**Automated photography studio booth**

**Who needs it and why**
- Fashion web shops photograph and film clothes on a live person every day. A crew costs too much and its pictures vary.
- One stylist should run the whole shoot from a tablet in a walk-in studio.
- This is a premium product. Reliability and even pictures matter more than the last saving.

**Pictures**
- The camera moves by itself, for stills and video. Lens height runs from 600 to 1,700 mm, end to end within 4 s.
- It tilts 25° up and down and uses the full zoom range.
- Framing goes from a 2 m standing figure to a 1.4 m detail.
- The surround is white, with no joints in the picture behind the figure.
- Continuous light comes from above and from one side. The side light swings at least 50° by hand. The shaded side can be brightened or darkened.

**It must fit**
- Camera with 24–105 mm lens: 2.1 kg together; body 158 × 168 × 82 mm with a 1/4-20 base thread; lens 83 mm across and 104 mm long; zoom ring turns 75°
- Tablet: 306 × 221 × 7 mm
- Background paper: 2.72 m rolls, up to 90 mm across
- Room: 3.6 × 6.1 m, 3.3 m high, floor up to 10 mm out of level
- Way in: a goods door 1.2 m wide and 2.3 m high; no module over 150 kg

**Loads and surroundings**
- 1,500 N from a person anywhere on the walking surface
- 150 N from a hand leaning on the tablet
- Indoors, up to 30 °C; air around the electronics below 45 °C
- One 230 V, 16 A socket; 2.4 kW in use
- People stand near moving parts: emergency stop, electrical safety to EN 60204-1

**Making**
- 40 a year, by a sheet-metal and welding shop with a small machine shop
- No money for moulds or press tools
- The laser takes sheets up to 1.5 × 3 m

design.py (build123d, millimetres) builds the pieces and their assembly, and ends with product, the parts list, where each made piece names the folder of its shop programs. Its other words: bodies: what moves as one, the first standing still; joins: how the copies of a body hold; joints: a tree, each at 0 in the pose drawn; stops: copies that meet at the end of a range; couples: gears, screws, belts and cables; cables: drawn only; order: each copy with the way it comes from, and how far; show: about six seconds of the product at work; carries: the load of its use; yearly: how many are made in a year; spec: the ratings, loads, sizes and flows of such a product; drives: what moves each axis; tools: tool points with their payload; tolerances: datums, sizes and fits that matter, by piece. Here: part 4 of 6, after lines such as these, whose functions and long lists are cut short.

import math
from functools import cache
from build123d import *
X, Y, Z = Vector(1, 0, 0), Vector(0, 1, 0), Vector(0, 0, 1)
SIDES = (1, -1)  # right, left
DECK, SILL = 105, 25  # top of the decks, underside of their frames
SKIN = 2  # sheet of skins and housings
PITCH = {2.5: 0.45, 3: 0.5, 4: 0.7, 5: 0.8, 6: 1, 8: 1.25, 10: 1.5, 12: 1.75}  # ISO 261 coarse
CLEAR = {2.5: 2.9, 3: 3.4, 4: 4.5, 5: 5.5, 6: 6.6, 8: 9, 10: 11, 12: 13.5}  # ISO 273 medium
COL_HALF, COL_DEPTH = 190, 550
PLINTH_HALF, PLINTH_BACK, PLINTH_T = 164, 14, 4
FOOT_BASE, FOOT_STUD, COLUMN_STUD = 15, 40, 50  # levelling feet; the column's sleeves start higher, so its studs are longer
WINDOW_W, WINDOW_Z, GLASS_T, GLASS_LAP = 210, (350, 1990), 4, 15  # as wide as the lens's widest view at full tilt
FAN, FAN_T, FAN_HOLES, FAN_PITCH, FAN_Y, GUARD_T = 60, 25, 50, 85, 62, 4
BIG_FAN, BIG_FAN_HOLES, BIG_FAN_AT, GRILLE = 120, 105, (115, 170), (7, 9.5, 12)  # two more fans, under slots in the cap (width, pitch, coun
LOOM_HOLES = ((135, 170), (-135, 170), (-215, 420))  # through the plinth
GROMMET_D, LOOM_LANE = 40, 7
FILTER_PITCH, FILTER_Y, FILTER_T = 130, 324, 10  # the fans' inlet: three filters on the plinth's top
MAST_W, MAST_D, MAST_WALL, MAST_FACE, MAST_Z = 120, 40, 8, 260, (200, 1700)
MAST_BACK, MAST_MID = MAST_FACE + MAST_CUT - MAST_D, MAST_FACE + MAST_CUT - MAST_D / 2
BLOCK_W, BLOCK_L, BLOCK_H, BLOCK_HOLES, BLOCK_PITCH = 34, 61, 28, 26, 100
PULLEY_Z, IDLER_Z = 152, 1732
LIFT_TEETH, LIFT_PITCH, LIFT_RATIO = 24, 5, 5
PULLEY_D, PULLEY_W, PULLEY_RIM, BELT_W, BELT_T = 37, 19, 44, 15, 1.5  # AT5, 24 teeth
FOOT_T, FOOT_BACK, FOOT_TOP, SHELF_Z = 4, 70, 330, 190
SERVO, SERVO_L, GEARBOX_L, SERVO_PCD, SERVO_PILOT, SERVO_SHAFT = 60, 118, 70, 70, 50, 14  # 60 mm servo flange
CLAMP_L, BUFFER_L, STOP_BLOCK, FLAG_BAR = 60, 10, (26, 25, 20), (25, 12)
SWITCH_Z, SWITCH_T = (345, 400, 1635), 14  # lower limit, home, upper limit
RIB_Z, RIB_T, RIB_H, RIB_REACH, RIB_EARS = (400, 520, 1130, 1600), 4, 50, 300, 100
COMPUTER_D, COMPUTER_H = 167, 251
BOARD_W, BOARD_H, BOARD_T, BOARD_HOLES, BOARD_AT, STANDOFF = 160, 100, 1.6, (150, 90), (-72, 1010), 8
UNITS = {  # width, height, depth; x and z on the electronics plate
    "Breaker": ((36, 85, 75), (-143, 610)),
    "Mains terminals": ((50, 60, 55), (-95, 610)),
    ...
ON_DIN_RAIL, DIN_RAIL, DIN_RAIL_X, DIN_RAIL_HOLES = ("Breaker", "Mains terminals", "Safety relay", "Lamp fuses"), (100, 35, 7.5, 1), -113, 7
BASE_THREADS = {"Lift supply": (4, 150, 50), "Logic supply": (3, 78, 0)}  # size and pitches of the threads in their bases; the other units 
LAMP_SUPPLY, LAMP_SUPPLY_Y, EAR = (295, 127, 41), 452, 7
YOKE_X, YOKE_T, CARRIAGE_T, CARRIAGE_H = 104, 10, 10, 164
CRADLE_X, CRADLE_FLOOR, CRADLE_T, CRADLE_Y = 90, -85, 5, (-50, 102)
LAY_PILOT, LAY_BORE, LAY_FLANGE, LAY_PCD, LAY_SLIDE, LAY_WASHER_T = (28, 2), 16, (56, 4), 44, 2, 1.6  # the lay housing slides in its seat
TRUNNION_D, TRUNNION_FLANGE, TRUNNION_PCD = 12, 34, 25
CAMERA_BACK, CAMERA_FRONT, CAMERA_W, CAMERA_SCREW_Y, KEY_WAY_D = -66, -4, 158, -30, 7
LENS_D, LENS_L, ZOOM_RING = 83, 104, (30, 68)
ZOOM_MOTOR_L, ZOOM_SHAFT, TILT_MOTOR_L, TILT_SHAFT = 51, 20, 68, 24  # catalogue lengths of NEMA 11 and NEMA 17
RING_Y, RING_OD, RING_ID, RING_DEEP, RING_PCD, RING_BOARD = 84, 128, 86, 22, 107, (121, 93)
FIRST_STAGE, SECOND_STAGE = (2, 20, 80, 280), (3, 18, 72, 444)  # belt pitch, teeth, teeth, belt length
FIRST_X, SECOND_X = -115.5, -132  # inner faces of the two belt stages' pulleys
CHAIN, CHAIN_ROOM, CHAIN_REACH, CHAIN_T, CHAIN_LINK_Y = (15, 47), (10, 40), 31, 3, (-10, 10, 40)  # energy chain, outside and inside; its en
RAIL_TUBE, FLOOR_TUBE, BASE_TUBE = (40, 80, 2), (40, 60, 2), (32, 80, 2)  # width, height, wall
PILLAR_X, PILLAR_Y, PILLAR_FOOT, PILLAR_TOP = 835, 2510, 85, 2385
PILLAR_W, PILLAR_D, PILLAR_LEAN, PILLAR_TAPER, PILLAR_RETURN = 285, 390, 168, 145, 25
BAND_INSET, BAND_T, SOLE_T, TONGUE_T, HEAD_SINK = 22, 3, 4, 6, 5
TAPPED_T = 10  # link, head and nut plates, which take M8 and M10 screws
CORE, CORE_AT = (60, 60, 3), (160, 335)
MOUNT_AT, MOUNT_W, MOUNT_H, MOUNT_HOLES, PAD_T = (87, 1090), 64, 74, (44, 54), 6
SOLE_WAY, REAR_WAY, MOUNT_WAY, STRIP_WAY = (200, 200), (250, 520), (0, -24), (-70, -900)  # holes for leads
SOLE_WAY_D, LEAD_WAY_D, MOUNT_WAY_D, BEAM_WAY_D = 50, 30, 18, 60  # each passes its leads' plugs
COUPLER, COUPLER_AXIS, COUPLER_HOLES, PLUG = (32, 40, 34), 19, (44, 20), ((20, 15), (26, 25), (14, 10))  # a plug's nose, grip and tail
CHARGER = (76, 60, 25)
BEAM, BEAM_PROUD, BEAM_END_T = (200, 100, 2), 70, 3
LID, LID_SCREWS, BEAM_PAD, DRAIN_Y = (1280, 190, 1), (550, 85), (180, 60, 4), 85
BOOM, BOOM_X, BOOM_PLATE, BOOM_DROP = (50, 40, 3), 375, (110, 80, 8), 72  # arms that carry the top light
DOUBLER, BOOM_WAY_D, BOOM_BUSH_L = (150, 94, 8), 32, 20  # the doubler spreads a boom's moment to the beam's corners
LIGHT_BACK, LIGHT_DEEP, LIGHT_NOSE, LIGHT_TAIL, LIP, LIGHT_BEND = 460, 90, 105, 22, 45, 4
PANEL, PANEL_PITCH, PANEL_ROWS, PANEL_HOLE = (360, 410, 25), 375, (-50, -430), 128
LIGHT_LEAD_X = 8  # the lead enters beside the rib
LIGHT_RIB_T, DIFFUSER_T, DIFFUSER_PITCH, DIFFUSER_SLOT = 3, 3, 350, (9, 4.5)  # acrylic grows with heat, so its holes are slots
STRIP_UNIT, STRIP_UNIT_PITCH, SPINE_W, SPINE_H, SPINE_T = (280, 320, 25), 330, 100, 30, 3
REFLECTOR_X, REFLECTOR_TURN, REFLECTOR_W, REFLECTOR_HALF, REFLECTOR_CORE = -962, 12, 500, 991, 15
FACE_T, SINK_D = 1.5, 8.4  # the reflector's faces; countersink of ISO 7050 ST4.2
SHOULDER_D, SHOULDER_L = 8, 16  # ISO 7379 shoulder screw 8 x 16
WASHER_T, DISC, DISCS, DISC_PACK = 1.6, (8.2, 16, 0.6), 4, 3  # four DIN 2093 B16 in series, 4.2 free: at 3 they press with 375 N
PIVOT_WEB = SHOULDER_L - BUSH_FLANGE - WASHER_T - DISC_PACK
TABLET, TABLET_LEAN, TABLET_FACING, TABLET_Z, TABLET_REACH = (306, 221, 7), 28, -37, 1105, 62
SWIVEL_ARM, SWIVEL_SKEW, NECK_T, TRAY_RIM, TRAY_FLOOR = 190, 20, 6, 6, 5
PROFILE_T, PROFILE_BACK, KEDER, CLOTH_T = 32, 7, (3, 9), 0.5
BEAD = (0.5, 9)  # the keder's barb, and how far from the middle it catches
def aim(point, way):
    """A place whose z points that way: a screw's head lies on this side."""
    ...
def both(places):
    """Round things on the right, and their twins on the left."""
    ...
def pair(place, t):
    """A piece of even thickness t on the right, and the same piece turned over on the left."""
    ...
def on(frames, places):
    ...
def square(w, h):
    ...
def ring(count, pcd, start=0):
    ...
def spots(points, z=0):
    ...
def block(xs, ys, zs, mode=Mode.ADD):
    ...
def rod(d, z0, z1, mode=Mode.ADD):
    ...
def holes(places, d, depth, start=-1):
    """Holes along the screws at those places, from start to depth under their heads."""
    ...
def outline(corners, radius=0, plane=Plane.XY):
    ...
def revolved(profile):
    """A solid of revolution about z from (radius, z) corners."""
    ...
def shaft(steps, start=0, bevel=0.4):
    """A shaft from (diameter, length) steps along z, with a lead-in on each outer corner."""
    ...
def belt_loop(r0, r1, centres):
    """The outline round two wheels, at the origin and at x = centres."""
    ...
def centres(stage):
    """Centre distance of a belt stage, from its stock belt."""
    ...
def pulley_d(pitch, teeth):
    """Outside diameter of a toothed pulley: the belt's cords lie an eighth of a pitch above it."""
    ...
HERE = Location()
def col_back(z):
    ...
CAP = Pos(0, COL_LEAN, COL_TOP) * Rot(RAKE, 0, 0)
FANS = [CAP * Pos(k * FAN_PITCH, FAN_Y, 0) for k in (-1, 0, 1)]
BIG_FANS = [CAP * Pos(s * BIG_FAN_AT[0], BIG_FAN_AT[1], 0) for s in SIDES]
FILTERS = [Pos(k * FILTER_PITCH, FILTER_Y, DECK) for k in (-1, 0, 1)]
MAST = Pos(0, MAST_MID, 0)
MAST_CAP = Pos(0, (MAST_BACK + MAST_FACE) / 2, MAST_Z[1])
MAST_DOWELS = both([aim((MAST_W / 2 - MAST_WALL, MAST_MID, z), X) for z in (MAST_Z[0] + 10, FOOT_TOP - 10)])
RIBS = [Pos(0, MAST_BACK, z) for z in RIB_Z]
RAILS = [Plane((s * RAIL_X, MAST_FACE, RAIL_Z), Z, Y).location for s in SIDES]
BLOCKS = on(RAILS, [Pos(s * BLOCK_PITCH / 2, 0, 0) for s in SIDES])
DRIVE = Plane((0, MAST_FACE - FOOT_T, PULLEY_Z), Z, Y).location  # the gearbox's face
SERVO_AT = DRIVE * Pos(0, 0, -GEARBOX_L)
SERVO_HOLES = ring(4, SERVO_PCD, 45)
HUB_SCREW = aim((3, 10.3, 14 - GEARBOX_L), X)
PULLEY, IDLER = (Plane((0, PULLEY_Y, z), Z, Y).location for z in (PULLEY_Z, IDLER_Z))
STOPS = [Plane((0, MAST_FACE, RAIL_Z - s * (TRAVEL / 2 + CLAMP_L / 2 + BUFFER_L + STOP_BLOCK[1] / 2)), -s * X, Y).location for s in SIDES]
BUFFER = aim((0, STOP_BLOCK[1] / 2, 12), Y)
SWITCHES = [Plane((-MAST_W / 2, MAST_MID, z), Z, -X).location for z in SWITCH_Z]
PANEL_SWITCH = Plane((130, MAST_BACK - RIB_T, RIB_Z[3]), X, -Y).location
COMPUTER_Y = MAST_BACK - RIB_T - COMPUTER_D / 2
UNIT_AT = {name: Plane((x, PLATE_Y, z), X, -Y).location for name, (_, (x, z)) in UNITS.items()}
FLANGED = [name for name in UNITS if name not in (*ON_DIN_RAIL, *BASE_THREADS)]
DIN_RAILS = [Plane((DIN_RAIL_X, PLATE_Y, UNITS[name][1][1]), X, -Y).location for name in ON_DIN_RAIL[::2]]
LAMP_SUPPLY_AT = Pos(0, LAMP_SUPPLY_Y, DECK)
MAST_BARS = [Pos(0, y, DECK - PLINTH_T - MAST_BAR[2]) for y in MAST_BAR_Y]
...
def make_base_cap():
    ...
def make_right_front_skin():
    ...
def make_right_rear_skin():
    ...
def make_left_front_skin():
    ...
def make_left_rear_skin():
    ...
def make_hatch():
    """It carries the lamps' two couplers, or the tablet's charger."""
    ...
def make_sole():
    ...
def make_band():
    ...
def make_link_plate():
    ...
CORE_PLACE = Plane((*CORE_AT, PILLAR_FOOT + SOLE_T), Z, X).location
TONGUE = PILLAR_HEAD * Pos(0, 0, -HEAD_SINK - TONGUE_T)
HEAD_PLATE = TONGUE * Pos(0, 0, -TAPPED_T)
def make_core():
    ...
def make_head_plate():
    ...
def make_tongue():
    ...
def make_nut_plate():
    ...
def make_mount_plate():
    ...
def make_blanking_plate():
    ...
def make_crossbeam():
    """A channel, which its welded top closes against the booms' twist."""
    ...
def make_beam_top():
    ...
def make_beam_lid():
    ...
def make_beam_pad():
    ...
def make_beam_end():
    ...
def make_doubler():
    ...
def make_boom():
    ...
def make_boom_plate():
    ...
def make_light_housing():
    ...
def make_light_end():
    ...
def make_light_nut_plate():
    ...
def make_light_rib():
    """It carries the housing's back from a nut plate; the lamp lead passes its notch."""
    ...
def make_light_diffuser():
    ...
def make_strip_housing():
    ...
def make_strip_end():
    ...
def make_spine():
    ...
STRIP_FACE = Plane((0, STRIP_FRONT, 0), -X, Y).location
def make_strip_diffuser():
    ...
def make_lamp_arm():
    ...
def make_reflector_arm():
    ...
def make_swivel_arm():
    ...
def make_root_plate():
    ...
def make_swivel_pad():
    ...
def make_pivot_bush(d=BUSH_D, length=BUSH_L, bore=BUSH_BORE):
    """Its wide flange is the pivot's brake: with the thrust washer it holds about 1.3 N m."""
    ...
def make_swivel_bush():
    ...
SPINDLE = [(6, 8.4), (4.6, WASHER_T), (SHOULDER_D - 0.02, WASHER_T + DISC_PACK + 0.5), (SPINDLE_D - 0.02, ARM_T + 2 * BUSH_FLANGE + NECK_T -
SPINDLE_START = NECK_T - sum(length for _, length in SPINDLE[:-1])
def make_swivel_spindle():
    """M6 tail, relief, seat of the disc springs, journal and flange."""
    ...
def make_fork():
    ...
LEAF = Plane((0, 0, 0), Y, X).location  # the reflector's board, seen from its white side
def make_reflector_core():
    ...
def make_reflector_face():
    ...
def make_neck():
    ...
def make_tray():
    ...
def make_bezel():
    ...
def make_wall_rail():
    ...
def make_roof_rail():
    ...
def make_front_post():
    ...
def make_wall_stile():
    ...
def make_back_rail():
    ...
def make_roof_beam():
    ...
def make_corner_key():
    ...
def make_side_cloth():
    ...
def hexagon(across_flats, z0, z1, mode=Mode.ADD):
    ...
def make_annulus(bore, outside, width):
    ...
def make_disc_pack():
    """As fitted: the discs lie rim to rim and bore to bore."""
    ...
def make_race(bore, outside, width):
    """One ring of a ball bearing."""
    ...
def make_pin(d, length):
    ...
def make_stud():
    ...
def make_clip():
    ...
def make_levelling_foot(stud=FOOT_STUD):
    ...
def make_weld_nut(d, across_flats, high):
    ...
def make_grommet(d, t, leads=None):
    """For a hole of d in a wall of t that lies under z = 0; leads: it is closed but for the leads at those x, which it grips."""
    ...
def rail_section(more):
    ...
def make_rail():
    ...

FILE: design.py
@cache
def make_block():
    with BuildPart() as runner:
        block((-20, 20), (-BLOCK_W / 2, BLOCK_W / 2), (4.3, BLOCK_H))
        block((-BLOCK_L / 2, BLOCK_L / 2), (-BLOCK_W / 2 + 0.5, BLOCK_W / 2 - 0.5), (4.3, BLOCK_H - 1))  # end caps with wipers
        extrude(rail_section(0.04), amount=BLOCK_L, both=True, mode=Mode.SUBTRACT)
        holes(spots(square(BLOCK_HOLES, BLOCK_HOLES), BLOCK_H), 4, 6)
    return runner.part


@cache
def make_servo():
    with BuildPart() as motor:
        extrude(rectangle(SERVO, SERVO, 3), amount=-SERVO_L)
        holes(spots(ring(4, SERVO_PCD + 6, 45), -8), 16, SERVO_L, 0)
        holes(spots(SERVO_HOLES), CLEAR[5], 9)
        rod(SERVO_PILOT, 0, 3)
        block((-12, 12), (-SERVO / 2 - 14, 0), (-SERVO_L + 6, -SERVO_L + 46))  # plugs of motor, brake and encoder
        add(shaft([(SERVO_SHAFT + 0.1, 35), (32.4, 50.2), (SERVO_SHAFT + 0.1, 24)], -105.1, 0.1), mode=Mode.SUBTRACT)
    return motor.part


@cache
def make_servo_rotor():
    with BuildPart() as rotor:
        add(shaft([(SERVO_SHAFT, 34), (32, 50), (SERVO_SHAFT, 50)], -104))
    return rotor.part


@cache
def make_gearbox():
    with BuildPart() as box:
        rod(SERVO - 2, -GEARBOX_L, 0)
        extrude(rectangle(SERVO, SERVO, 3), amount=-12)
        extrude(Pos(0, 0, -GEARBOX_L) * rectangle(SERVO, SERVO, 3), amount=20)
        rod(SERVO_PILOT, 0, 3)
        add(shaft([(SERVO_PILOT + 0.04, 3.5), (SERVO_SHAFT + 2, 2.4), (30.1, 38.2), (17.1, 30)], -GEARBOX_L, 0.01), mode=Mode.SUBTRACT)
        holes(spots(SERVO_HOLES) + [aim((x, y, -GEARBOX_L), -Z) for x, y in SERVO_HOLES], 5, 11)
        holes([HUB_SCREW], 8, 0, -SERVO)  # for the key
    return box.part


@cache
def make_gearbox_input():
    with BuildPart() as sun:
        add(shaft([(30, 29.9), (10, 5.5)], -GEARBOX_L + 6))
        rod(SERVO_SHAFT, -GEARBOX_L, -GEARBOX_L + 31, Mode.SUBTRACT)
        block((-0.75, 0.75), (0, 16), (-GEARBOX_L, -GEARBOX_L + 31), Mode.SUBTRACT)  # slit of its clamping hub
        holes([HUB_SCREW], 6, 0, -12)
        holes([HUB_SCREW], CLEAR[3], 3)
        holes([HUB_SCREW], 3, 16)
    return sun.part


@cache
def make_gearbox_output():
    with BuildPart() as output:
        add(shaft([(30, 8), (17, 33), (SERVO_SHAFT, PULLEY_W - 0.5)], -34))
        block((4, 9), (-2.5, 2.5), (9, 23))  # key DIN 6885 5 x 5
        holes([Pos(0, 0, 7 + PULLEY_W)], 5, 14)
        rod(10.2, -34, -28.5, Mode.SUBTRACT)  # the sun stands among the carrier's planets
    return output.part


def toothed(d, teeth, groove, width, rim):
    """A flanged wheel for a toothed belt."""
    rod(d, 0, width)
    holes(spots(ring(teeth, d)), groove, 0, -width)
    for z in (0, width - 1):
        rod(rim, z, z + 1)


@cache
def make_lift_pulley():
    with BuildPart() as pulley:
        toothed(PULLEY_D, LIFT_TEETH, 2.6, PULLEY_W, PULLEY_RIM)
        rod(SERVO_SHAFT, 0, PULLEY_W, Mode.SUBTRACT)
        block((0, 9.3), (-2.5, 2.5), (0, PULLEY_W), Mode.SUBTRACT)
    return pulley.part

@cache
def make_tilt_pulley(pitch, teeth, width, hub, hub_l, bore, d, flat_at):
    with BuildPart() as pulley:
        toothed(pulley_d(pitch, teeth), teeth, 0.6 * pitch, width, pulley_d(pitch, teeth) + 5)
        rod(hub, *((width, width + hub_l) if hub_l > 0 else (hub_l, 0)))
        rod(bore, -20, 20, Mode.SUBTRACT)
        holes([set_screw(pitch, teeth, width, hub, hub_l, bore, d, flat_at)], d, flat_at + 6, -5)
    return pulley.part


@cache
def make_belt(d0, d1, span, t, width):
    with BuildPart() as belt:  # its back and cords; the teeth are left undrawn
        extrude(belt_loop(d0 / 2 + t, d1 / 2 + t, span), amount=width, dir=Z)
        extrude(belt_loop(d0 / 2, d1 / 2, span), amount=width, dir=Z, mode=Mode.SUBTRACT)
    return belt.part


def stage_belt(stage, width):
    return make_belt(pulley_d(stage[0], stage[2]), pulley_d(stage[0], stage[1]), centres(stage), 0.4 * stage[0], width)


@cache
def make_stepper(side, length, pitch, d):
    with BuildPart() as motor:
        extrude(rectangle(side, side, 4 * (side > 30) + 1), amount=-length)
        rod(22, 0, 2)
        add(shaft([(5.1, 8), (18.2, length - 19.8), (5.1, 13)], 1.9 - length, 0.01), mode=Mode.SUBTRACT)
        holes(spots(square(pitch, pitch)), d, 5)
    return motor.part


@cache
def make_stepper_shaft(length, out, turn):
    with BuildPart() as rotor:
        add(shaft([(5, 7), (18, length - 20), (5, 10 + out)], 3 - length))
        with Locations(Rot(0, 0, turn)):
            block((2, 3), (-3, 3), (out - 15, out), Mode.SUBTRACT)
    return rotor.part


@cache
def make_buffer(d, length):
    with BuildPart() as buffer:
        add(shaft([(4, 8), (d, length)], -8))
    return buffer.part


@cache
def make_camera():
    """A full-frame body on its side: its base, with the ISO 1222 1/4-20 socket, looks right, so the grip lies above the lens and the plugs below."""
    base, half = CRADLE_X - CRADLE_T, CAMERA_W / 2
    with BuildPart() as camera:
        with BuildSketch(Plane.XZ.offset(-CAMERA_BACK)):
            Polygon((base, half), (-48, half), (-52, 36), (-83, 20), (-83, -20), (-52, -36), (-48, -half), (base, -half), align=None)
            fillet(vertices(), 10)
        extrude(amount=CAMERA_BACK - CAMERA_FRONT)
        extrude(Plane((18, CAMERA_FRONT, half - 17), X, -Y) * rectangle(120, 34, 14), amount=-20)  # grip
        block((-10, 45), (CAMERA_BACK, CAMERA_BACK + 0.5), (-48, 28), Mode.SUBTRACT)  # screen
        holes([CAMERA_SCREW], 6.35, 12)
    return camera.part


@cache
def make_lens():
    (a, b), end = ZOOM_RING, CAMERA_FRONT + LENS_L
    with BuildPart() as lens:  # 77 mm filter thread; at 105 mm the barrel runs out 45, to 10 behind the window: undrawn
        add(revolved([(0, CAMERA_FRONT), (33, CAMERA_FRONT), (39, 6), (39, a), (37, a), (37, b), (40, b), (40, end), (38.5, end), (38.5, end - 5), (30, end - 8), (18, end - 4), (0, end - 2.5)]))
    return lens.part


@cache
def make_zoom_ring():
    return make_annulus(74.1, LENS_D, ZOOM_RING[1] - ZOOM_RING[0] - 0.1)


@cache
def make_camera_screw():
    with BuildPart() as screw:
        add(shaft([(6.35, 9.5), (9.5, 6.35)], -9.5))
        hexagon(4.76, 3, 6.35, Mode.SUBTRACT)  # its key comes through the yoke, which keeps it captive
    return screw.part


@cache
def make_shoulder_screw():
    with BuildPart() as screw:
        add(shaft([(6, 9.5), (SHOULDER_D - 0.02, SHOULDER_L), (13, 5.5)], -SHOULDER_L - 9.5))
        hexagon(4, 2.5, 6, Mode.SUBTRACT)
    return screw.part


@cache
def make_encoder():
    with BuildPart() as encoder:
        add(shaft([(44, 5), (28, 9)]))
        holes(spots(ring(2, 36), 5), CLEAR[3], 6)
    return encoder.part


@cache
def make_switch(xs, ys, t, points, d):
    with BuildPart() as switch:
        block(xs, ys, (0, t))
        holes(spots(points, t), CLEAR[d], t + 1)
    return switch.part


@cache
def make_panel_switch():
    with BuildPart() as switch:
        add(make_switch((-15, 15), (-8, 8), 8, ((-11, 0), (11, 0)), 3))
        rod(3, 8, MAST_BACK - RIB_T - col_back(RIB_Z[3]) - SKIN - 0.3)  # plunger, pressed in by the service panel
    return switch.part


def unit_case(size, back=0):
    """A boxed electrical unit with vents and a row of terminals."""
    w, h, d = size
    block((-w / 2, w / 2), (-h / 2, h / 2), (back, d))
    block((-w / 2 + 3, w / 2 - 3), (-h / 2, -h / 2 + 12), (d * 0.6, d), Mode.SUBTRACT)
    with Locations((0, 8, d)), GridLocations(8, 0, int(w * 0.7 / 8), 1):
        Box(3, h / 2, 2, mode=Mode.SUBTRACT)


@cache
def make_unit(size):
    """Sold with two mounting flanges or brackets."""
    with BuildPart() as unit:
        unit_case(size)
        with Locations(*ears(size)):
            block((-EAR, EAR), (-7, 7), (-2, 0))
        holes(ears(size), CLEAR[4], 3)
    return unit.part


@cache
def make_supply(size, d, *pitches):
    with BuildPart() as unit:
        unit_case(size)
        holes(base_holes(*pitches), d, 6)
    return unit.part


@cache
def make_rail_unit(size):
    """Two sprung catches in its back snap behind the flanges of an EN 60715 rail."""
    _, wide, high, t = DIN_RAIL
    across_it = (-size[0] / 2, size[0] / 2)
    with BuildPart() as unit:
        unit_case(size, high - 3.5)
        block(across_it, (-wide / 2 + 0.5, wide / 2 - 0.5), (0, high), Mode.SUBTRACT)
        for s in SIDES:
            block(across_it, (s * (wide / 2 - 1), s * wide / 2), (high - t, high + 12), Mode.SUBTRACT)
            block(across_it, (s * (wide / 2 + 1.5), s * (wide / 2 + 2.5)), (0, high + 12), Mode.SUBTRACT)
    return unit.part


@cache
def make_din_rail():
    length, wide, high, t = DIN_RAIL
    half = [(13.5, 0), (13.5, high - t), (wide / 2, high - t), (wide / 2, high), (13.5 - t, high), (13.5 - t, t)]
    with BuildPart() as rail:
        extrude(outline(half + [(-y, z) for y, z in half[::-1]], plane=Plane.YZ), amount=length / 2, both=True)
        holes(spots([(s * DIN_RAIL_HOLES / 2, 0) for s in SIDES], t), CLEAR[4], t + 1)
    return rail.part


@cache
def make_chain_link():
    """An end link of the energy chain; the leads are tied to the comb on its tongue."""
    (high, wide), (clear_high, clear_wide), (mouth, tongue, comb) = CHAIN, CHAIN_ROOM, CHAIN_LINK_Y
    with BuildPart() as link:
        with Locations((0, 0, CHAIN_REACH)):
            block((-high / 2, high / 2), (mouth, tongue), (-wide / 2, wide / 2))
            block((clear_high / 2, high / 2), (tongue, comb), (-clear_wide / 2, clear_wide / 2))
            block((-clear_high / 2, clear_high / 2), (mouth, tongue), (-clear_wide / 2, clear_wide / 2), Mode.SUBTRACT)
        with Locations(*[(0, comb, CHAIN_REACH + k * 8) for k in (-1.5, -0.5, 0.5, 1.5)]):
            Box(high, 24, 3, mode=Mode.SUBTRACT)
        holes(CHAIN_LINK_HOLES, CLEAR[4], 4)
    return link.part


@cache
def make_lead_clip():
    _, y, z = LEAD_CLIP_RING
    with BuildPart() as clip:
        with BuildSketch(Plane.YZ):
            with Locations((y, z)):
                Circle(z)
            with Locations((y, 0)):
                Rectangle(y + 6, 1.5, align=(Align.MAX, Align.MIN))
            with Locations((y, z)):
                Circle(z - 1.5, mode=Mode.SUBTRACT)
        extrude(amount=6, both=True)
        holes([Pos(0, 0, 1.5)], CLEAR[4], 2)
    return clip.part


def plug_nose(mode):
    """With the rib that keys it."""
    d, length = PLUG[0]
    rod(d, -length, 0, mode)
    block((0, d / 2 + 1.5), (-1.5, 1.5), (-length, 0), mode)


@cache
def make_coupler():
    with BuildPart() as coupler:
        extrude(rectangle(*COUPLER[:2], 3), amount=COUPLER[2])
        for mouth in COUPLER_MOUTHS:
            with Locations(mouth):
                plug_nose(Mode.SUBTRACT)
        holes(COUPLER_THREADS, 4, 8)
    return coupler.part


@cache
def make_lead_plug():
    with BuildPart() as plug_body:
        add(shaft(PLUG[1:], 0, 1))
        plug_nose(Mode.ADD)
    return plug_body.part


@cache
def make_computer():
    r, h = COMPUTER_D / 2, COMPUTER_H
    with BuildPart() as computer:
        add(revolved([(0, 0), (r - 18, 0), (r - 18, 6), (r, 18), (r, h - 14), (r - 6, h - 4), (r - 20, h), (r - 28, h - 4), (r - 28, h - 25), (0, h - 25)]))
    return computer.part


@cache
def make_fan(side, pitch):
    with BuildPart() as fan:
        extrude(rectangle(side, side, 4), amount=-FAN_T)
        rod(side - 3, -FAN_T, 0, Mode.SUBTRACT)
        rod(0.4 * side, -FAN_T, -1)
        with PolarLocations(0, 7):
            block((10, side / 2 - 1), (-1, 1), (-FAN_T, -3))
        holes(spots(square(pitch, pitch)), CLEAR[4], FAN_T)
    return fan.part


@cache
def make_fan_guard():
    with BuildPart() as guard:
        extrude(rectangle(FAN, FAN, 4), amount=GUARD_T)
        with GridLocations(0, 7, 1, 6):
            Box(FAN - 12, 4.5, 3 * GUARD_T, mode=Mode.SUBTRACT)
        holes(spots(square(FAN_HOLES, FAN_HOLES), GUARD_T), CLEAR[4], GUARD_T + 1)
    return guard.part


@cache
def make_filter():
    """Its frame and clip-on lid; the foam pad between them is left undrawn"""
    with BuildPart() as frame:
        extrude(rectangle(BIG_FAN, BIG_FAN, 4), amount=FILTER_T)
        rod(BIG_FAN - 8, 0, FILTER_T - 3, Mode.SUBTRACT)
        with GridLocations(0, 9, 1, 10):
            Box(BIG_FAN - 10, 7, 3 * FILTER_T, mode=Mode.SUBTRACT)
        holes(spots(square(BIG_FAN_HOLES, BIG_FAN_HOLES), FILTER_T), CLEAR[4], FILTER_T + 1)
    return frame.part


@cache
def make_depth_sensor():
    with BuildPart() as sensor:
        extrude(rectangle(90, 25, 12), amount=25)
        holes(spots([(-30, 0), (0, 0), (30, 0)], 25), 10, 1)
        holes(at("Sensor screw", SENSOR), 3, 8)
    return sensor.part


@cache
def make_stop_button():
    with BuildPart() as button:
        add(shaft([(21, 35), (22, 12), (29, 8), (18, 8), (38, 12)], -47, 1))
    return button.part


@cache
def make_inlet():
    with BuildPart() as inlet:
        extrude(rectangle(64, 34), amount=3)
        block((-23, 23), (-14, 14), (-48, 0))
        block((-20, 8), (-10, 10), (-12, 3), Mode.SUBTRACT)
        block((11, 20), (-9, 9), (3, 6))  # main switch
        holes(at("Inlet screw", INLET)[:2], CLEAR[3], 4)
    return inlet.part


@cache
def make_network_socket():
    with BuildPart() as socket:
        extrude(rectangle(26, 31), amount=3)
        rod(23.6, -28, 0)
        block((-6, 6), (-5, 5), (-12, 3), Mode.SUBTRACT)
        holes(at("Inlet screw", SOCKET)[2:], CLEAR[3], 4)
    return socket.part


def led_field(w, h, z):
    """The recess in which a panel's lamps lie."""
    block((-w / 2 + 20, w / 2 - 20), (-h / 2 + 25, h / 2 - 25), (z - 6, z + 6), Mode.SUBTRACT)
    with Locations((0, 0, z - math.copysign(6, z))), GridLocations(w / 7, h / 7, 6, 6):
        Box(12, 12, 3)


@cache
def make_led_panel():
    w, h, t = PANEL
    with BuildPart() as panel:
        extrude(rectangle(w, h, 5), amount=-t)
        led_field(w, h, -t)
        holes(spots(PANEL_HOLES), 4, 9)
    return panel.part


@cache
def make_led_unit():
    w, h, t = STRIP_UNIT
    with BuildPart() as unit:
        extrude(rectangle(w, h, 5), amount=t)
        led_field(w, h, t)
        holes(spots(STRIP_UNIT_HOLES, t), CLEAR[4], t + 1)
        holes(spots(STRIP_UNIT_HOLES, t), 12, t - 4)
    return unit.part


@cache
def make_keder(w, h):
    with BuildPart() as keder:
        with BuildSketch(Plane.XY.offset(PROFILE_T / 2 - CLOTH_T)):
            Rectangle(w - 4, h - 4)
            Rectangle(w - 4 - 2 * KEDER[0], h - 4 - 2 * KEDER[0], mode=Mode.SUBTRACT)
        extrude(amount=-KEDER[1])
        with BuildSketch(Plane.XY.offset(BEAD[1])):
            Rectangle(w - 4, h - 4)
            Rectangle(w - 4 - 2 * (KEDER[0] + BEAD[0]), h - 4 - 2 * (KEDER[0] + BEAD[0]), mode=Mode.SUBTRACT)
        extrude(amount=-2)
    return keder.part


@cache
def make_glass():
    return flat(rectangle(WINDOW_W + 2 * GLASS_LAP, WINDOW_Z[1] - WINDOW_Z[0] + 2 * GLASS_LAP), GLASS_T)


def plug_tongue(mode):
    block((-3.5, 3.5), (-0.8, 0.8), (-7, 0), mode)


@cache
def make_tablet():
    with BuildPart() as tablet:
        extrude(rectangle(*TABLET[:2], 15), amount=TABLET[2])
        with Locations(Pos(0, 0, -TRAY_FLOOR) * TABLET_PLUG):
            plug_tongue(Mode.SUBTRACT)
    return tablet.part


@cache
def make_tablet_plug():
    with BuildPart() as plug_body:
        extrude(rectangle(9, 5, 2), amount=15)
        rod(4.5, 15, 24)
        plug_tongue(Mode.ADD)
    return plug_body.part


# ================================================================ the list of parts
GREY, DARK, PALE, WHITE, BLACK = "#9a9c9b paint", "#3c4144 paint", "#c6c6c0 paint", "#e9e9e4 paint", "#18191a paint"
DECK_WHITE, SLATE, STEEL_BLUE, ZINC, ALU, ANODISED = "#fafafa paint", "#4b5055 paint", "#8d99ad paint", "zinc steel", "aluminium", "black anodised aluminium"
DC01, S235, GALVANISED, C45 = "steel DC01", "mild steel S235", "galvanised steel DX51D", "steel C45"
AL5052, AL6061, AL6063 = "aluminium 5052-H32", "aluminium 6061-T6", "aluminium 6063-T6"


def made(maker, places, material, finish, folder=None, **words):
    return maker, places, {"folder": folder, "material": material, "finish": finish, **words}


def bought(maker, places, name, finish=None, grams=None, threads=(), material=None):
    words = {"bought": name, "finish": finish, "grams": grams, "threads": list(threads), "material": material}
    return maker, places, {key: value for key, value in words.items() if value}


def thread(places, d, depth, start=0, male=False, pitch=None):
    return [{"male": male, "d": d, "pitch": pitch or PITCH[d], "from": (p * Pos(0, 0, -start)).position, "to": (p * Pos(0, 0, -start - depth)).position} for p in places]


def levelling_feet(places, stud, grams):
    return bought(lambda: make_levelling_foot(stud), places, f"levelling foot M12x{stud}, base 50", "black plastic", grams, thread([Pos(0, 0, FOOT_BASE + stud)], 12, stud + 1, male=True))


def pillars(places, t):
    """A plate's places in the right pillar, then, turned over, in the left one."""
    return [pair(PILLARS[0] * p, t)[side] for side in (0, 1) for p in places]


def belt_place(wheel, pinion, x):
    return HEAD * Plane((x - 1, wheel.Y, wheel.Z), pinion - wheel, -X).location


GUIDE = "linear guide HGH15, rail 1480 long with two blocks"
SERVO_NAME = "servo motor 48 V 200 W 0.64 Nm, with 24 V brake and encoder"
GEARBOX = "planetary gearbox 60 mm, 5:1"
TILT_STEPPER = "closed-loop stepper motor NEMA 17, 24 V 1.5 A 0.4 Nm"
ZOOM_STEPPER = "stepper motor NEMA 11, 24 V 0.67 A 0.12 Nm"
CAMERA = "full-frame camera with 24-105 mm zoom lens"
TABLET_NAME = "tablet computer 12.9 inch, with its charging lead"
CHAIN_NAME = "energy chain 10 x 40 inside, bend radius 55, 1045 long, with two end links"
COUPLER_NAME = "keyed coupler with two latching plugs, two poles 48 V 25 A and three for DMX"
BUTTON = "emergency stop button 22 mm, two break contacts"
UNIT_NAMES = {  # what each is sold as, finish, grams
    "Breaker": ("circuit breaker 2-pole 230 V 16 A with 30 mA residual current trip, for DIN rail", "light grey plastic", 250),
    "Mains terminals": ("terminal block 230 V 24 A for DIN rail, five ways each of L, N and PE", "light grey plastic", 120),
    "Lamp fuses": ("fuse terminals 48 V for DIN rail, two 25 A fuses, with through terminals for DMX", "light grey plastic", 140),
    "Lift supply": ("power supply 230 V to 48 V 320 W", ALU, 900),
    "Safety relay": ("safety relay 24 V for DIN rail, four contacts 8 A", "yellow plastic", 250),
    "Logic supply": ("power supply 230 V to 24 V 150 W", ALU, 480),
    "Lift drive": ("servo drive 48 V 6 A, 18 A peak, with two STO inputs, brake and alarm outputs, chopper and resistor", BLACK, 350),
    "Tilt drive": ("closed-loop stepper drive 24 V 3 A", BLACK, 200),
    "Zoom drive": ("stepper drive 24 V 1.5 A", BLACK, 150),
    "Router": ("wireless router 24 V 6 W", "white plastic", 150),
    "USB hub": ("USB 3 hub 24 V with camera supply 19 V 2 A", BLACK, 150),
}
PULLEY_NAMES = {"Tilt motor pulley": "GT2 pulley 20 teeth, bore 5", "Lay wheel": "GT2 pulley 80 teeth, bore 8", "Lay pulley": "HTD 3M pulley 18 teeth, bore 8", "Tilt wheel": "HTD 3M pulley 72 teeth, bore 12"}
SMALL_BEARINGS = [IDLER * Pos(0, 0, z) for z in (3, 10)] + on([HEAD], LAY_BEARINGS)
REAR_HOLES = both([PILLARS[0] * aim((REAR_WAY[0], PILLAR_D, REAR_WAY[1]), Y)])
BOOM_MOUTHS = [DOUBLERS[0] * Pos(0, BOOM_END.position.Z, DOUBLER[2]), BOOM_PLATES[0] * Pos(0, 0, BOOM_PLATE[2])]  # where the lamp lead enters and leaves the right boom
PIVOT_BACKS = on(PIVOTS, [Pos(0, 0, -PIVOT_WEB) * Rot(180, 0, 0)]) + [SWIVEL_BACK]
CLOTH_LIFT = Pos(0, 0, PROFILE_T / 2 - CLOTH_T)

PARTS = {
    # column
    "Plinth": made(make_plinth, [HERE], S235, DARK),
    "Mast bar": made(make_mast_bar, MAST_BARS, S235, DARK),
    "Foot sleeve": made(make_foot_sleeve, SLEEVES, S235, DARK),
    "Inlet plate": made(make_inlet_plate, [INLET_PLATE], S235, DARK),
    "Inlet box": made(make_inlet_box, [HERE], DC01, DARK),
    "Corner guard": made(make_corner_guard, pair(Pos(0, 0, DECK), SKIN), DC01, DARK),
    "Right skin": made(make_right_skin, [HERE], DC01, GREY),
    "Left skin": made(make_left_skin, [HERE], DC01, GREY),
    "Panel ledge": made(make_panel_ledge, LEDGES, DC01, GREY),
    "Front panel": made(make_front_panel, [HERE], DC01, BLACK),
    "Service panel": made(make_service_panel, [HERE], DC01, GREY),
    "Cap": made(make_cap, [CAP * Pos(0, 0, -SKIN)], DC01, GREY),
    "Sensor hanger": made(make_sensor_hanger, [HERE], DC01, BLACK),
    "Rib": made(make_rib, RIBS, S235, ZINC),
    "Skin pad": made(make_skin_pad, SKIN_PADS, S235, GREY),
    "Earth stud": bought(make_stud, [stud for stud, _ in STUDS], "earthing weld stud M6x12, flange 13", "steel", 4, thread([Pos(0, 0, 12)], 6, 12 - STUD_FLANGE, male=True), S235),
    "Earth lug": bought(lambda: make_annulus(6.4, 12, LUG_T), LUGS, "ring terminal M6 for 2.5 mm2", "brass"),
    "Window": bought(make_glass, [Plane((0, COL_DEPTH, sum(WINDOW_Z) / 2), -X, Y).location], "toughened anti-reflective glass 240 x 1670 x 4, edges ground", "clear", 4010, material="glass"),
    "Fan": bought(lambda: make_fan(FAN, FAN_HOLES), on(FANS, [Pos(0, 0, -SKIN)]), "fan 60 mm 24 V 2 W", "black plastic", 60),
    "Big fan": bought(lambda: make_fan(BIG_FAN, BIG_FAN_HOLES), on(BIG_FANS, [Pos(0, 0, -SKIN)]), "fan 120 mm 24 V 5 W, 170 m3/h", "black plastic", 180),
    "Air filter": bought(make_filter, FILTERS, "fan filter 120 mm, with foam pad under a clip-on lid", "black plastic", 45),
    "Fan guard": bought(make_fan_guard, FANS, "fan guard 60 mm", "black plastic", 10),
    "Depth sensor": bought(make_depth_sensor, [SENSOR], "depth camera USB 5 V 3 W", "dark grey plastic", 75, thread(at("Sensor screw", SENSOR), 3, 6, SKIN)),
    "Stop button": bought(make_stop_button, [STOP_BUTTON], BUTTON, "red plastic", 45, thread([HERE], 22, 12, male=True, pitch=1)),
    "Button nut": bought(lambda: make_annulus(22, 30, 6), [STOP_BUTTON * Pos(0, 0, -SKIN - 6)], "ring nut M22x1", "black plastic", 4, thread([Pos(0, 0, 6)], 22, 6, pitch=1)),
    "Mains inlet": bought(make_inlet, [INLET], "mains inlet IEC C20 230 V 16 A with filter and main switch", "black plastic", 120),
    "Network socket": bought(make_network_socket, [SOCKET], "RJ45 panel socket, D size", "black plastic", 25),
    "Loom grommet": bought(lambda: make_grommet(GROMMET_D, PLINTH_T, (-LOOM_LANE, LOOM_LANE)), spots(LOOM_HOLES, DECK), "membrane grommet 40 x 4, two leads", "black rubber", 6, material="rubber"),
    # lift
    "Mast": made(make_mast, [MAST], AL6063, ALU),
    "Mast cap": made(make_mast_cap, [MAST_CAP], S235, ZINC),
    "Mast dowel": bought(lambda: make_pin(6, MAST_WALL + FOOT_T), MAST_DOWELS, "ISO2338 6x12"),
    "Right mast foot": made(make_right_mast_foot, [HERE], S235, ZINC),
    "Left mast foot": made(make_left_mast_foot, [HERE], S235, ZINC),
    "Motor plate": made(make_motor_plate, [DRIVE], S235, ZINC),
    "Tensioner": made(make_tensioner, [HERE], S235, ZINC),
    "Idler": made(make_idler, [IDLER], AL6061, ALU),
    "Idler axle": made(make_idler_axle, [IDLER], C45, "blackened steel", threads=thread([HERE], 8, 11, 5, True)),
    "Stop block": made(make_stop_block, STOPS, AL6061, ALU),
    "Buffer": bought(lambda: make_buffer(14, BUFFER_L), on(STOPS, [BUFFER]), "rubber buffer 14 x 10, stud M4", "black rubber", 5, thread([HERE], 4, 8, male=True)),
    "Rail": bought(make_rail, RAILS, GUIDE, "steel", 2150),
    "Runner block": bought(make_block, BLOCKS, GUIDE, "steel", 180, thread(spots(square(BLOCK_HOLES, BLOCK_HOLES), BLOCK_H), 4, 6)),
    "Lift motor": bought(make_servo, [SERVO_AT], SERVO_NAME, BLACK, 1100),
    "Lift rotor": bought(make_servo_rotor, [SERVO_AT], SERVO_NAME, "steel", 300),
    "Gearbox": bought(make_gearbox, [DRIVE], GEARBOX, ALU, 650, thread(spots(SERVO_HOLES) + [aim((x, y, -GEARBOX_L), -Z) for x, y in SERVO_HOLES], 5, 11)),
    "Gearbox input": bought(make_gearbox_input, [DRIVE], GEARBOX, "steel", 100, thread([HUB_SCREW], 3, 9, 3.75)),
    "Gearbox output": bought(make_gearbox_output, [DRIVE], GEARBOX, "steel", 150, thread([Pos(0, 0, 6.5 + PULLEY_W)], 5, 13)),
    "Lift pulley": bought(make_lift_pulley, [PULLEY], "AT5 pulley 24 teeth, bore 14 with keyway", ALU, 50, material=AL6061),
    "Pulley washer": bought(lambda: make_annulus(5.5, 22, 2), [PULLEY * Pos(0, 0, PULLEY_W)], "shaft end washer 5.5 x 22 x 2", ZINC, 6),
    "Lift belt": bought(lambda: make_belt(PULLEY_D, PULLEY_D, IDLER_Z - PULLEY_Z, BELT_T, BELT_W), [PULLEY * Pos(0, 0, 2)], "toothed belt AT5 15 x 3280, steel cords", "black rubber", 170, material="rubber"),
    "Small bearing outer": bought(lambda: make_race(13.1, 22, 7), SMALL_BEARINGS, "BEARING 608"),
    "Small bearing inner": bought(lambda: make_race(8, 12.5, 7), SMALL_BEARINGS, "BEARING 608"),
    "Idler clip": bought(make_clip, [IDLER * Pos(0, 0, 17.05)], "DIN6799 6"),
    "Limit switch": bought(lambda: make_switch((-10, 10), (-10, 20), SWITCH_T, ((-6, 0), (6, 0)), 3), SWITCHES, "inductive proximity switch 24 V", "yellow plastic", 20),
    "Panel switch": bought(make_panel_switch, [PANEL_SWITCH], "door interlock switch 24 V", "black plastic", 10),
    # electrics
    "Computer shelf": made(make_shelf, [HERE], GALVANISED, ZINC),
    "Computer strap": made(make_strap, [STRAP], GALVANISED, ZINC),
    "Computer": bought(make_computer, [Pos(0, COMPUTER_Y, SHELF_Z)], "cylindrical workstation 230 V 450 W", "#26282b paint", 5000),
    "Electronics plate": made(make_electronics_plate, [PLATE], GALVANISED, ZINC),
    "Standoff": bought(lambda: make_annulus(3, 4.2, STANDOFF), on([BOARD], spots(square(*BOARD_HOLES), -STANDOFF)), "STANDOFF M3x8"),
    "Motion board": made(make_motion_board, [BOARD], "FR4", "green plastic"),
    "DIN rail": bought(make_din_rail, DIN_RAILS, "top hat rail EN 60715 35 x 7.5, 100 long", ZINC, 35, material=GALVANISED),
    **{name: bought(lambda name=name: make_rail_unit(UNITS[name][0]), [UNIT_AT[name]], *UNIT_NAMES[name]) for name in ON_DIN_RAIL},
    **{name: bought(lambda name=name: make_supply(UNITS[name][0], *BASE_THREADS[name]), [UNIT_AT[name]], *UNIT_NAMES[name], thread(base_holes(*pitches), d, 6)) for name, (d, *pitches) in BASE_THREADS.items()},
    **{name: bought(lambda name=name: make_unit(UNITS[name][0]), [UNIT_AT[name]], *UNIT_NAMES[name]) for name in FLANGED},
    "Lamp supply": bought(lambda: make_unit(LAMP_SUPPLY), [LAMP_SUPPLY_AT], "power supply 230 V to 48 V 2000 W, with its own fans and mounting brackets", ALU, 1950),
    "Chain bracket": made(make_chain_bracket, CHAIN_ENDS, S235, ZINC),
    "Chain end": bought(make_chain_link, CHAIN_ENDS, CHAIN_NAME, "black plastic", 10),
    # carriage
    "Carriage plate": made(make_carriage_plate, [HEAD * CARRIAGE], AL6061, ANODISED),
    "Belt clamp": made(make_belt_clamp, [HEAD * CLAMP], AL6061, ALU),
    "Belt jaw": made(make_belt_jaw, [HEAD * CLAMP], AL6061, ALU),
    "Switch flag": made(make_switch_flag, [HEAD * FLAG], S235, ZINC),
    "Left yoke arm": made(make_left_yoke_arm, [HEAD * ARMS[0]], AL6061, ANODISED),
    "Right yoke arm": made(make_right_yoke_arm, [HEAD * ARMS[1]], AL6061, ANODISED),
    "Yoke dowel": bought(lambda: make_pin(4, 16), on([HEAD], YOKE_DOWELS), "ISO2338 4x16"),
    "Tilt bearing outer": bought(lambda: make_race(17.7, 28, 8), on([HEAD], TILT_BEARINGS), "BEARING 6001"),
    "Tilt bearing inner": bought(lambda: make_race(TRUNNION_D, 17.1, 8), on([HEAD], TILT_BEARINGS), "BEARING 6001"),
    "Lay housing": made(make_lay_housing, [HEAD * LAY_HOUSING], AL6061, ALU),
    "Housing washer": bought(lambda: make_annulus(4.3, 12, LAY_WASHER_T), on([HEAD * LAY_HOUSING], LAY_SCREWS), "heavy washer DIN 7349 M4", ZINC, 1),
    "Lay shaft": made(make_lay_shaft, [HEAD * LAY_SHAFT], C45, "blackened steel"),
    "Tilt motor": bought(lambda: make_stepper(42, TILT_MOTOR_L, 31, 3), [HEAD * TILT_MOTOR], TILT_STEPPER, BLACK, 340, thread(spots(square(31, 31)), 3, 5)),
    "Tilt rotor": bought(lambda: make_stepper_shaft(TILT_MOTOR_L, TILT_SHAFT, 0), [HEAD * TILT_MOTOR], TILT_STEPPER, "steel", 80),
    **{name: bought(lambda size=size: make_tilt_pulley(*size), [HEAD * place], PULLEY_NAMES[name], ALU, None, thread([set_screw(*size)], size[6], size[3] / 2 - size[5] / 2, size[7] + 6 - size[3] / 2), AL6061) for name, (place, size) in TILT_PULLEYS.items()},
    "First belt": bought(lambda: stage_belt(FIRST_STAGE, 6), [belt_place(LAY, MOTOR, FIRST_X)], "toothed belt GT2 6 x 280", "black rubber", 3, material="rubber"),
    "Second belt": bought(lambda: stage_belt(SECOND_STAGE, 9), [belt_place(AXIS, LAY, SECOND_X)], "toothed belt HTD 3M 9 x 444", "black rubber", 10, material="rubber"),
    "Tilt encoder": bought(make_encoder, [HEAD * ENCODER], "magnetic absolute encoder 14 bit, 5 V", "dark grey plastic", 35),
    "Tilt stop": bought(lambda: make_buffer(10, YOKE_X - CRADLE_X + CRADLE_T - 0.5), [HEAD * TILT_STOP], "padded stop pin 10 x 18.5, stud M4", "black rubber", 6, thread([HERE], 4, 8, male=True)),
    # cradle
    "Cradle": made(make_cradle, [HEAD], AL5052, BLACK),
    "Drive trunnion": made(make_drive_trunnion, [HEAD * TRUNNIONS[0]], C45, "blackened steel"),
    "Encoder trunnion": made(make_encoder_trunnion, [HEAD * TRUNNIONS[1]], "stainless steel 303", "stainless steel"),
    "Encoder magnet": bought(lambda: make_pin(6, 3), [HEAD * TRUNNIONS[1] * Pos(0, 0, 20)], "MAGNET 6x3"),  # magnetised across its diameter
    "Camera": bought(make_camera, [HEAD], CAMERA, "black plastic", 1500, thread([CAMERA_SCREW], 6.35, 7, CRADLE_T, pitch=1.27)),
    "Lens": bought(make_lens, [HEAD * forward(0, 0, 0)], CAMERA, "black plastic", 480),

    "Zoom ring": bought(make_zoom_ring, [HEAD * forward(0, ZOOM_RING[0] + 0.05, 0)], CAMERA, "dark grey plastic", 50),
    "Camera screw": bought(make_camera_screw, [HEAD * CAMERA_SCREW], "socket head screw 1/4-20 x 3/8", "steel", 5, thread([HERE], 6.35, 9.5, male=True, pitch=1.27)),
    "Camera fence": made(make_camera_fence, [HEAD], AL6061, ALU),
    "Lead clip": bought(make_lead_clip, [HEAD * LEAD_CLIP], "nylon P-clip 12", "black plastic", 2),
    "Zoom bracket": made(make_zoom_bracket, [HEAD], AL5052, BLACK),
    "Zoom plate": made(make_zoom_plate, [HEAD * ZOOM_MOTOR], S235, ZINC),
    "Zoom motor": bought(lambda: make_stepper(28, ZOOM_MOTOR_L, 23, 2.5), [HEAD * ZOOM_MOTOR], ZOOM_STEPPER, BLACK, 150, thread(spots(square(23, 23)), 2.5, 5)),
    "Zoom rotor": bought(lambda: make_stepper_shaft(ZOOM_MOTOR_L, ZOOM_SHAFT, 90), [HEAD * ZOOM_MOTOR], ZOOM_STEPPER, "steel", 40),
    "Zoom pinion": made(make_zoom_pinion, [HEAD * PINION], "brass C360", "brass"),
    "Zoom collar": made(make_zoom_collar, [HEAD * COLLAR], "PA12", "light grey plastic"),
    "Zoom switch": bought(lambda: make_switch((-10, 6), (-4, 4), 3, ((-6, 0),), 2.5), [HEAD * ZOOM_SWITCH], "reflective optical switch 5 V", "black plastic", 2),
    "Ring carrier": made(make_ring_carrier, [HEAD * RING], "PA12", "black plastic"),
    "Ring board": made(make_ring_board, [HEAD * RING * Pos(0, 0, 6)], "FR4", "green plastic"),
    "Ring diffuser": made(make_ring_diffuser, [HEAD * RING * Pos(0, 0, RING_DEEP - 2)], "acrylic", "white plastic"),
    # floor
    "Column foot": levelling_feet(FEET[:4], COLUMN_STUD, 82),
    "Levelling foot": levelling_feet(FEET[4:], FOOT_STUD, 75),
    "Weld nut": bought(lambda: make_weld_nut(12, 19, 10), RUN_NUTS + APRON_NUTS + STAGE_NUTS, "weld nut DIN 929 M12", "blackened steel", 14, thread([Pos(0, 0, 10)], 12, 10), S235),
    "Plinth nut": bought(lambda: make_weld_nut(10, 17, 8), PLINTH_NUTS, "weld nut DIN 929 M10", "blackened steel", 10, thread([Pos(0, 0, 8)], 10, 8), S235),
    "Crush sleeve": made(make_crush_sleeve, CRUSH_SLEEVES + [p * Pos(0, 0, -RAIL_TUBE[0]) for p in at("Pillar bolt")], S235, DARK),
    "Right runway rail": made(make_right_runway_rail, RUN_RAILS[:1], S235, DARK),
    "Left runway rail": made(make_left_runway_rail, RUN_RAILS[1:], S235, DARK),
    **{f"Cross tube {letter}": made(lambda k=k: make_cross_tube(k), [CROSS[k]], S235, DARK) for k, letter in enumerate("ABCDE")},
    "Runway end": made(make_runway_end, [RUN_END], S235, DARK),
    "Front deck": made(lambda: make_runway_deck(0), RUN_DECK_AT[:1], "plywood", DECK_WHITE),
    "Rear deck": made(lambda: make_runway_deck(1), RUN_DECK_AT[1:], "plywood", DECK_WHITE),
    "Floor beam": made(make_floor_beam, FLOOR_BEAMS, S235, WHITE),
    "Joist": made(make_joist, JOISTS, S235, WHITE),
    "Stage board": made(make_stage_board, BOARDS, "plywood", DECK_WHITE),
    "Edge cover": made(make_edge_cover, COVERS, S235, WHITE),
    "Base rail": made(make_base_rail, BASE_RAILS, S235, WHITE),
    "Thread sleeve": made(make_thread_sleeve, THREAD_SLEEVES, S235, WHITE),
    "Base cap": made(make_base_cap, BASE_CAPS, DC01, WHITE),
    # arch
    "Right front skin": made(make_right_front_skin, PILLARS[:1], DC01, GREY),
    "Left front skin": made(make_left_front_skin, PILLARS[1:], DC01, GREY),
    "Right rear skin": made(make_right_rear_skin, PILLARS[:1], DC01, GREY),
    "Left rear skin": made(make_left_rear_skin, PILLARS[1:], DC01, GREY),
    "Sole": made(make_sole, pillars([Pos(0, 0, PILLAR_FOOT)], SOLE_T), S235, DARK),
    "Plinth band": made(make_band, pillars([Pos(0, 0, SILL)], PILLAR_FOOT - SILL), S235, DARK),
    "Link plate": made(make_link_plate, pillars([LINK], TAPPED_T), S235, DARK),
    "Pillar core": made(make_core, [Pos(s * (PILLAR_X + CORE_AT[0]) - CORE_AT[0], PILLAR_Y, 0) * CORE_PLACE for s in SIDES], S235, GREY),
    "Head plate": made(make_head_plate, pillars([HEAD_PLATE], TAPPED_T), S235, GREY),
    "Nut plate": made(make_nut_plate, pillars(NUT_PLATES, TAPPED_T), S235, GREY),
    "Mount plate": made(make_mount_plate, on(MOUNTS, [Pos(0, 0, -6)]), S235, DARK),
    "Blanking plate": made(make_blanking_plate, MOUNTS[:1], DC01, GREY),
    "Hatch": made(make_hatch, HATCHES, DC01, GREY),
    "Lead coupler": bought(make_coupler, COUPLERS, COUPLER_NAME, "black plastic", 45, thread(COUPLER_THREADS, 4, 8)),
    "Lead plug": bought(make_lead_plug, LEAD_PLUGS, COUPLER_NAME, "black plastic", 30),
    "Tablet charger": bought(lambda: make_supply(CHARGER, 4, *COUPLER_HOLES), [CHARGER_AT], "USB power supply 24 V to 5 V 15 W, with plug-in terminals", BLACK, 110, thread(base_holes(*COUPLER_HOLES), 4, 6)),
    "Lead grommet": bought(lambda: make_grommet(LEAD_WAY_D, SKIN, (0,)), [REAR_HOLES[0], STRIP * STRIP_ENTRY], "split snap-in strain relief grommet 30 x 2, for a 10 mm lead", "black rubber", 5, material="rubber"),
    "Blind grommet": bought(lambda: make_grommet(LEAD_WAY_D, SKIN, ()), REAR_HOLES[1:], "blind grommet 30 x 2", "black rubber", 4, material="rubber"),
    "Sole grommet": bought(lambda: make_grommet(SOLE_WAY_D, SOLE_T), both([PILLARS[0] * aim((*SOLE_WAY, PILLAR_FOOT), -Z)]), "rubber grommet 50 x 4", "black rubber", 6, material="rubber"),
    "Mount bush": bought(lambda: make_annulus(MOUNT_WAY_D - 4, MOUNT_WAY_D, 2 * PAD_T), [MOUNTS[1] * Pos(*MOUNT_WAY, -PAD_T)], "cable bush 18 x 14 x 12", "black rubber", 1, material="rubber"),
    "Beam bush": bought(lambda: make_annulus(BEAM_WAY_D - 8, BEAM_WAY_D, 6), on([BEAM_WAY], [Pos(0, 0, BEAM_END_T - 6), aim((0, 0, BEAM_END_T + 6.5), -Z)]), "cable bush 60 x 52 x 6", "black rubber", 5, material="rubber"),
    "Crossbeam": made(make_crossbeam, [CROSSBEAM], S235, PALE),
    "Beam top": made(make_beam_top, [LID_AT * Pos(0, 0, -BEAM[2])], S235, PALE),
    "Beam lid": made(make_beam_lid, [LID_AT], DC01, PALE),
    "Beam pad": made(make_beam_pad, [CROSSBEAM * Pos(0, (BEAM[0] - BEAM_PAD[1]) / 2 - 5, -BEAM[1] / 2 - BEAM_PAD[2])], S235, PALE),
    "Beam end": made(make_beam_end, pair(BEAM_END, BEAM_END_T), S235, PALE),
    "Tongue": made(make_tongue, pillars([TONGUE], TONGUE_T), S235, PALE),
    "Boom doubler": made(make_doubler, DOUBLERS, S235, PALE),
    "Boom": made(make_boom, BOOMS, S235, PALE),
    "Boom plate": made(make_boom_plate, BOOM_PLATES, S235, PALE),
    "Boom bush": bought(lambda: make_annulus(BOOM_WAY_D - 4, BOOM_WAY_D, BOOM_BUSH_L), [BOOM_MOUTHS[0] * Pos(0, 0, -BOOM_BUSH_L)], "cable bush 32 x 28 x 20", "black rubber", 4, material="rubber"),
    "Light bush": bought(lambda: flat(Face(Wire.make_circle(BOOM_WAY_D / 2)), BOOM_BUSH_L, ([(LIGHT_LEAD_X, 0)], 10.2)), [BOOM_MOUTHS[1] * Pos(0, 0, -BOOM_BUSH_L)], "strain relief bush 32 x 20, for a 10 mm lead", "black rubber", 16, material="rubber"),
    # lamps, reflector, tablet
    "Light housing": made(make_light_housing, [LIGHT], AL5052, "#f4f4f0 paint"),
    "Light end": made(make_light_end, pair(LIGHT_END, SKIN), AL5052, WHITE),
    "Light nut plate": made(make_light_nut_plate, on(BOOM_PLATES, [Pos(0, 0, -SKIN - TAPPED_T)]), AL5052, WHITE),
    "Light rib": made(make_light_rib, on([LIGHT], LIGHT_RIBS), AL5052, WHITE),
    "LED panel": bought(make_led_panel, on([LIGHT], PANELS), "bi-colour LED panel 48 V 140 W with DMX driver and heat spreader", BLACK, 1900, thread(spots(PANEL_HOLES), 4, 9)),
    "Light diffuser": made(make_light_diffuser, [LIGHT * Pos(0, 0, -LIGHT_DEEP - DIFFUSER_T)], "acrylic", "white plastic"),
    "Strip housing": made(make_strip_housing, [STRIP], AL5052, SLATE),
    "Strip end": made(make_strip_end, STRIP_ENDS, AL5052, SLATE),
    "Strip spine": made(make_spine, [STRIP], AL5052, BLACK),
    "LED unit": bought(make_led_unit, on([STRIP], STRIP_UNITS), "bi-colour LED unit 48 V 120 W with DMX driver and heat spreader", BLACK, 1300),
    "Strip diffuser": made(make_strip_diffuser, [STRIP * STRIP_FACE], "acrylic", "white plastic"),
    "Lamp arm": made(make_lamp_arm, LAMP_ARMS, AL6061, DARK),
    "Reflector arm": made(make_reflector_arm, REFLECTOR_ARMS, AL6061, DARK),
    "Root plate": made(make_root_plate, ROOTS, AL6061, DARK),
    "Reflector fork": made(make_fork, FORKS, AL6061, DARK),
    "Reflector core": made(make_reflector_core, [REFLECTOR * LEAF * Pos(0, 0, -REFLECTOR_CORE / 2)], "plywood", "walnut"),
    "White face": made(make_reflector_face, [REFLECTOR * LEAF * Pos(0, 0, REFLECTOR_CORE / 2)], "ABS", "white plastic", "reflector_face"),
    "Black face": made(make_reflector_face, [REFLECTOR * LEAF * Pos(0, 0, -REFLECTOR_CORE / 2 - FACE_T)], "ABS", "black plastic", "reflector_face"),
    "Swivel pad": made(make_swivel_pad, MOUNTS[1:], AL6061, BLACK),
    "Swivel arm": made(make_swivel_arm, [SWIVEL], AL6061, BLACK),
    "Tablet neck": made(make_neck, [NECK], AL5052, BLACK),
    "Tablet tray": made(make_tray, [TRAY], AL6061, ANODISED),
    "Tablet bezel": made(make_bezel, [TRAY * Pos(0, 0, TRAY_T)], AL5052, BLACK),
    "Tablet": bought(make_tablet, [TRAY * Pos(0, 0, TRAY_FLOOR)], TABLET_NAME, "#e8e8ee plastic", 720),
    "Tablet plug": bought(make_tablet_plug, [TRAY * TABLET_PLUG], TABLET_NAME, "white plastic", 3),
    "Swivel spindle": made(make_swivel_spindle, [NECK], C45, "blackened steel", threads=thread([HERE], 6, SPINDLE[0][1], -SPINDLE_START - SPINDLE[0][1], True)),
    "Swivel bush": made(make_swivel_bush, SWIVEL_BUSHES, "acetal (POM)", "black plastic"),
    "Spindle washer": bought(lambda: make_annulus(6.4, 18, WASHER_T), [SWIVEL_BACK * Pos(0, 0, WASHER_T + DISC_PACK)], "wide washer ISO 7093 M6", ZINC, 3),
    "Pivot bush": made(make_pivot_bush, PIVOTS, "acetal (POM)", "black plastic"),
    "Friction washer": bought(lambda: make_annulus(8.4, 16, WASHER_T), PIVOT_BACKS, "bronze thrust washer 8.4 x 16 x 1.6", "brass", 2, material="phosphor bronze"),
    "Disc spring": bought(make_disc_pack, on(PIVOT_BACKS, [Pos(0, 0, WASHER_T)]), "disc spring stack, four DIN 2093 B16 in series, 4.2 free", "blackened steel", 3, material="spring steel"),
    "Pivot screw": bought(make_shoulder_screw, on(PIVOT_BACKS[:-1], [Pos(0, 0, WASHER_T + DISC_PACK)]), "shoulder screw ISO 7379 8x16 M6", "blackened steel", 13, thread([HERE], 6, 9.5, SHOULDER_L, True)),
    # stage
    "Wall rail": made(make_wall_rail, WALL_RAILS[:4], AL6063, STEEL_BLUE),
    "Roof rail": made(make_roof_rail, WALL_RAILS[4:], AL6063, STEEL_BLUE),
    "Front post": made(make_front_post, FRONT_POSTS, AL6063, STEEL_BLUE),
    "Wall stile": made(make_wall_stile, STILES, AL6063, STEEL_BLUE),
    "Back rail": made(make_back_rail, rails(*FRAMES[2]), AL6063, STEEL_BLUE),
    "Roof beam": made(make_roof_beam, stiles(*FRAMES[3]), AL6063, STEEL_BLUE),
    "Corner key": made(make_corner_key, KEYS, AL5052, ALU),
    "Side cloth": made(make_side_cloth, on(CLOTH_FACES[:4], [CLOTH_LIFT]), "fabric", "white fabric"),
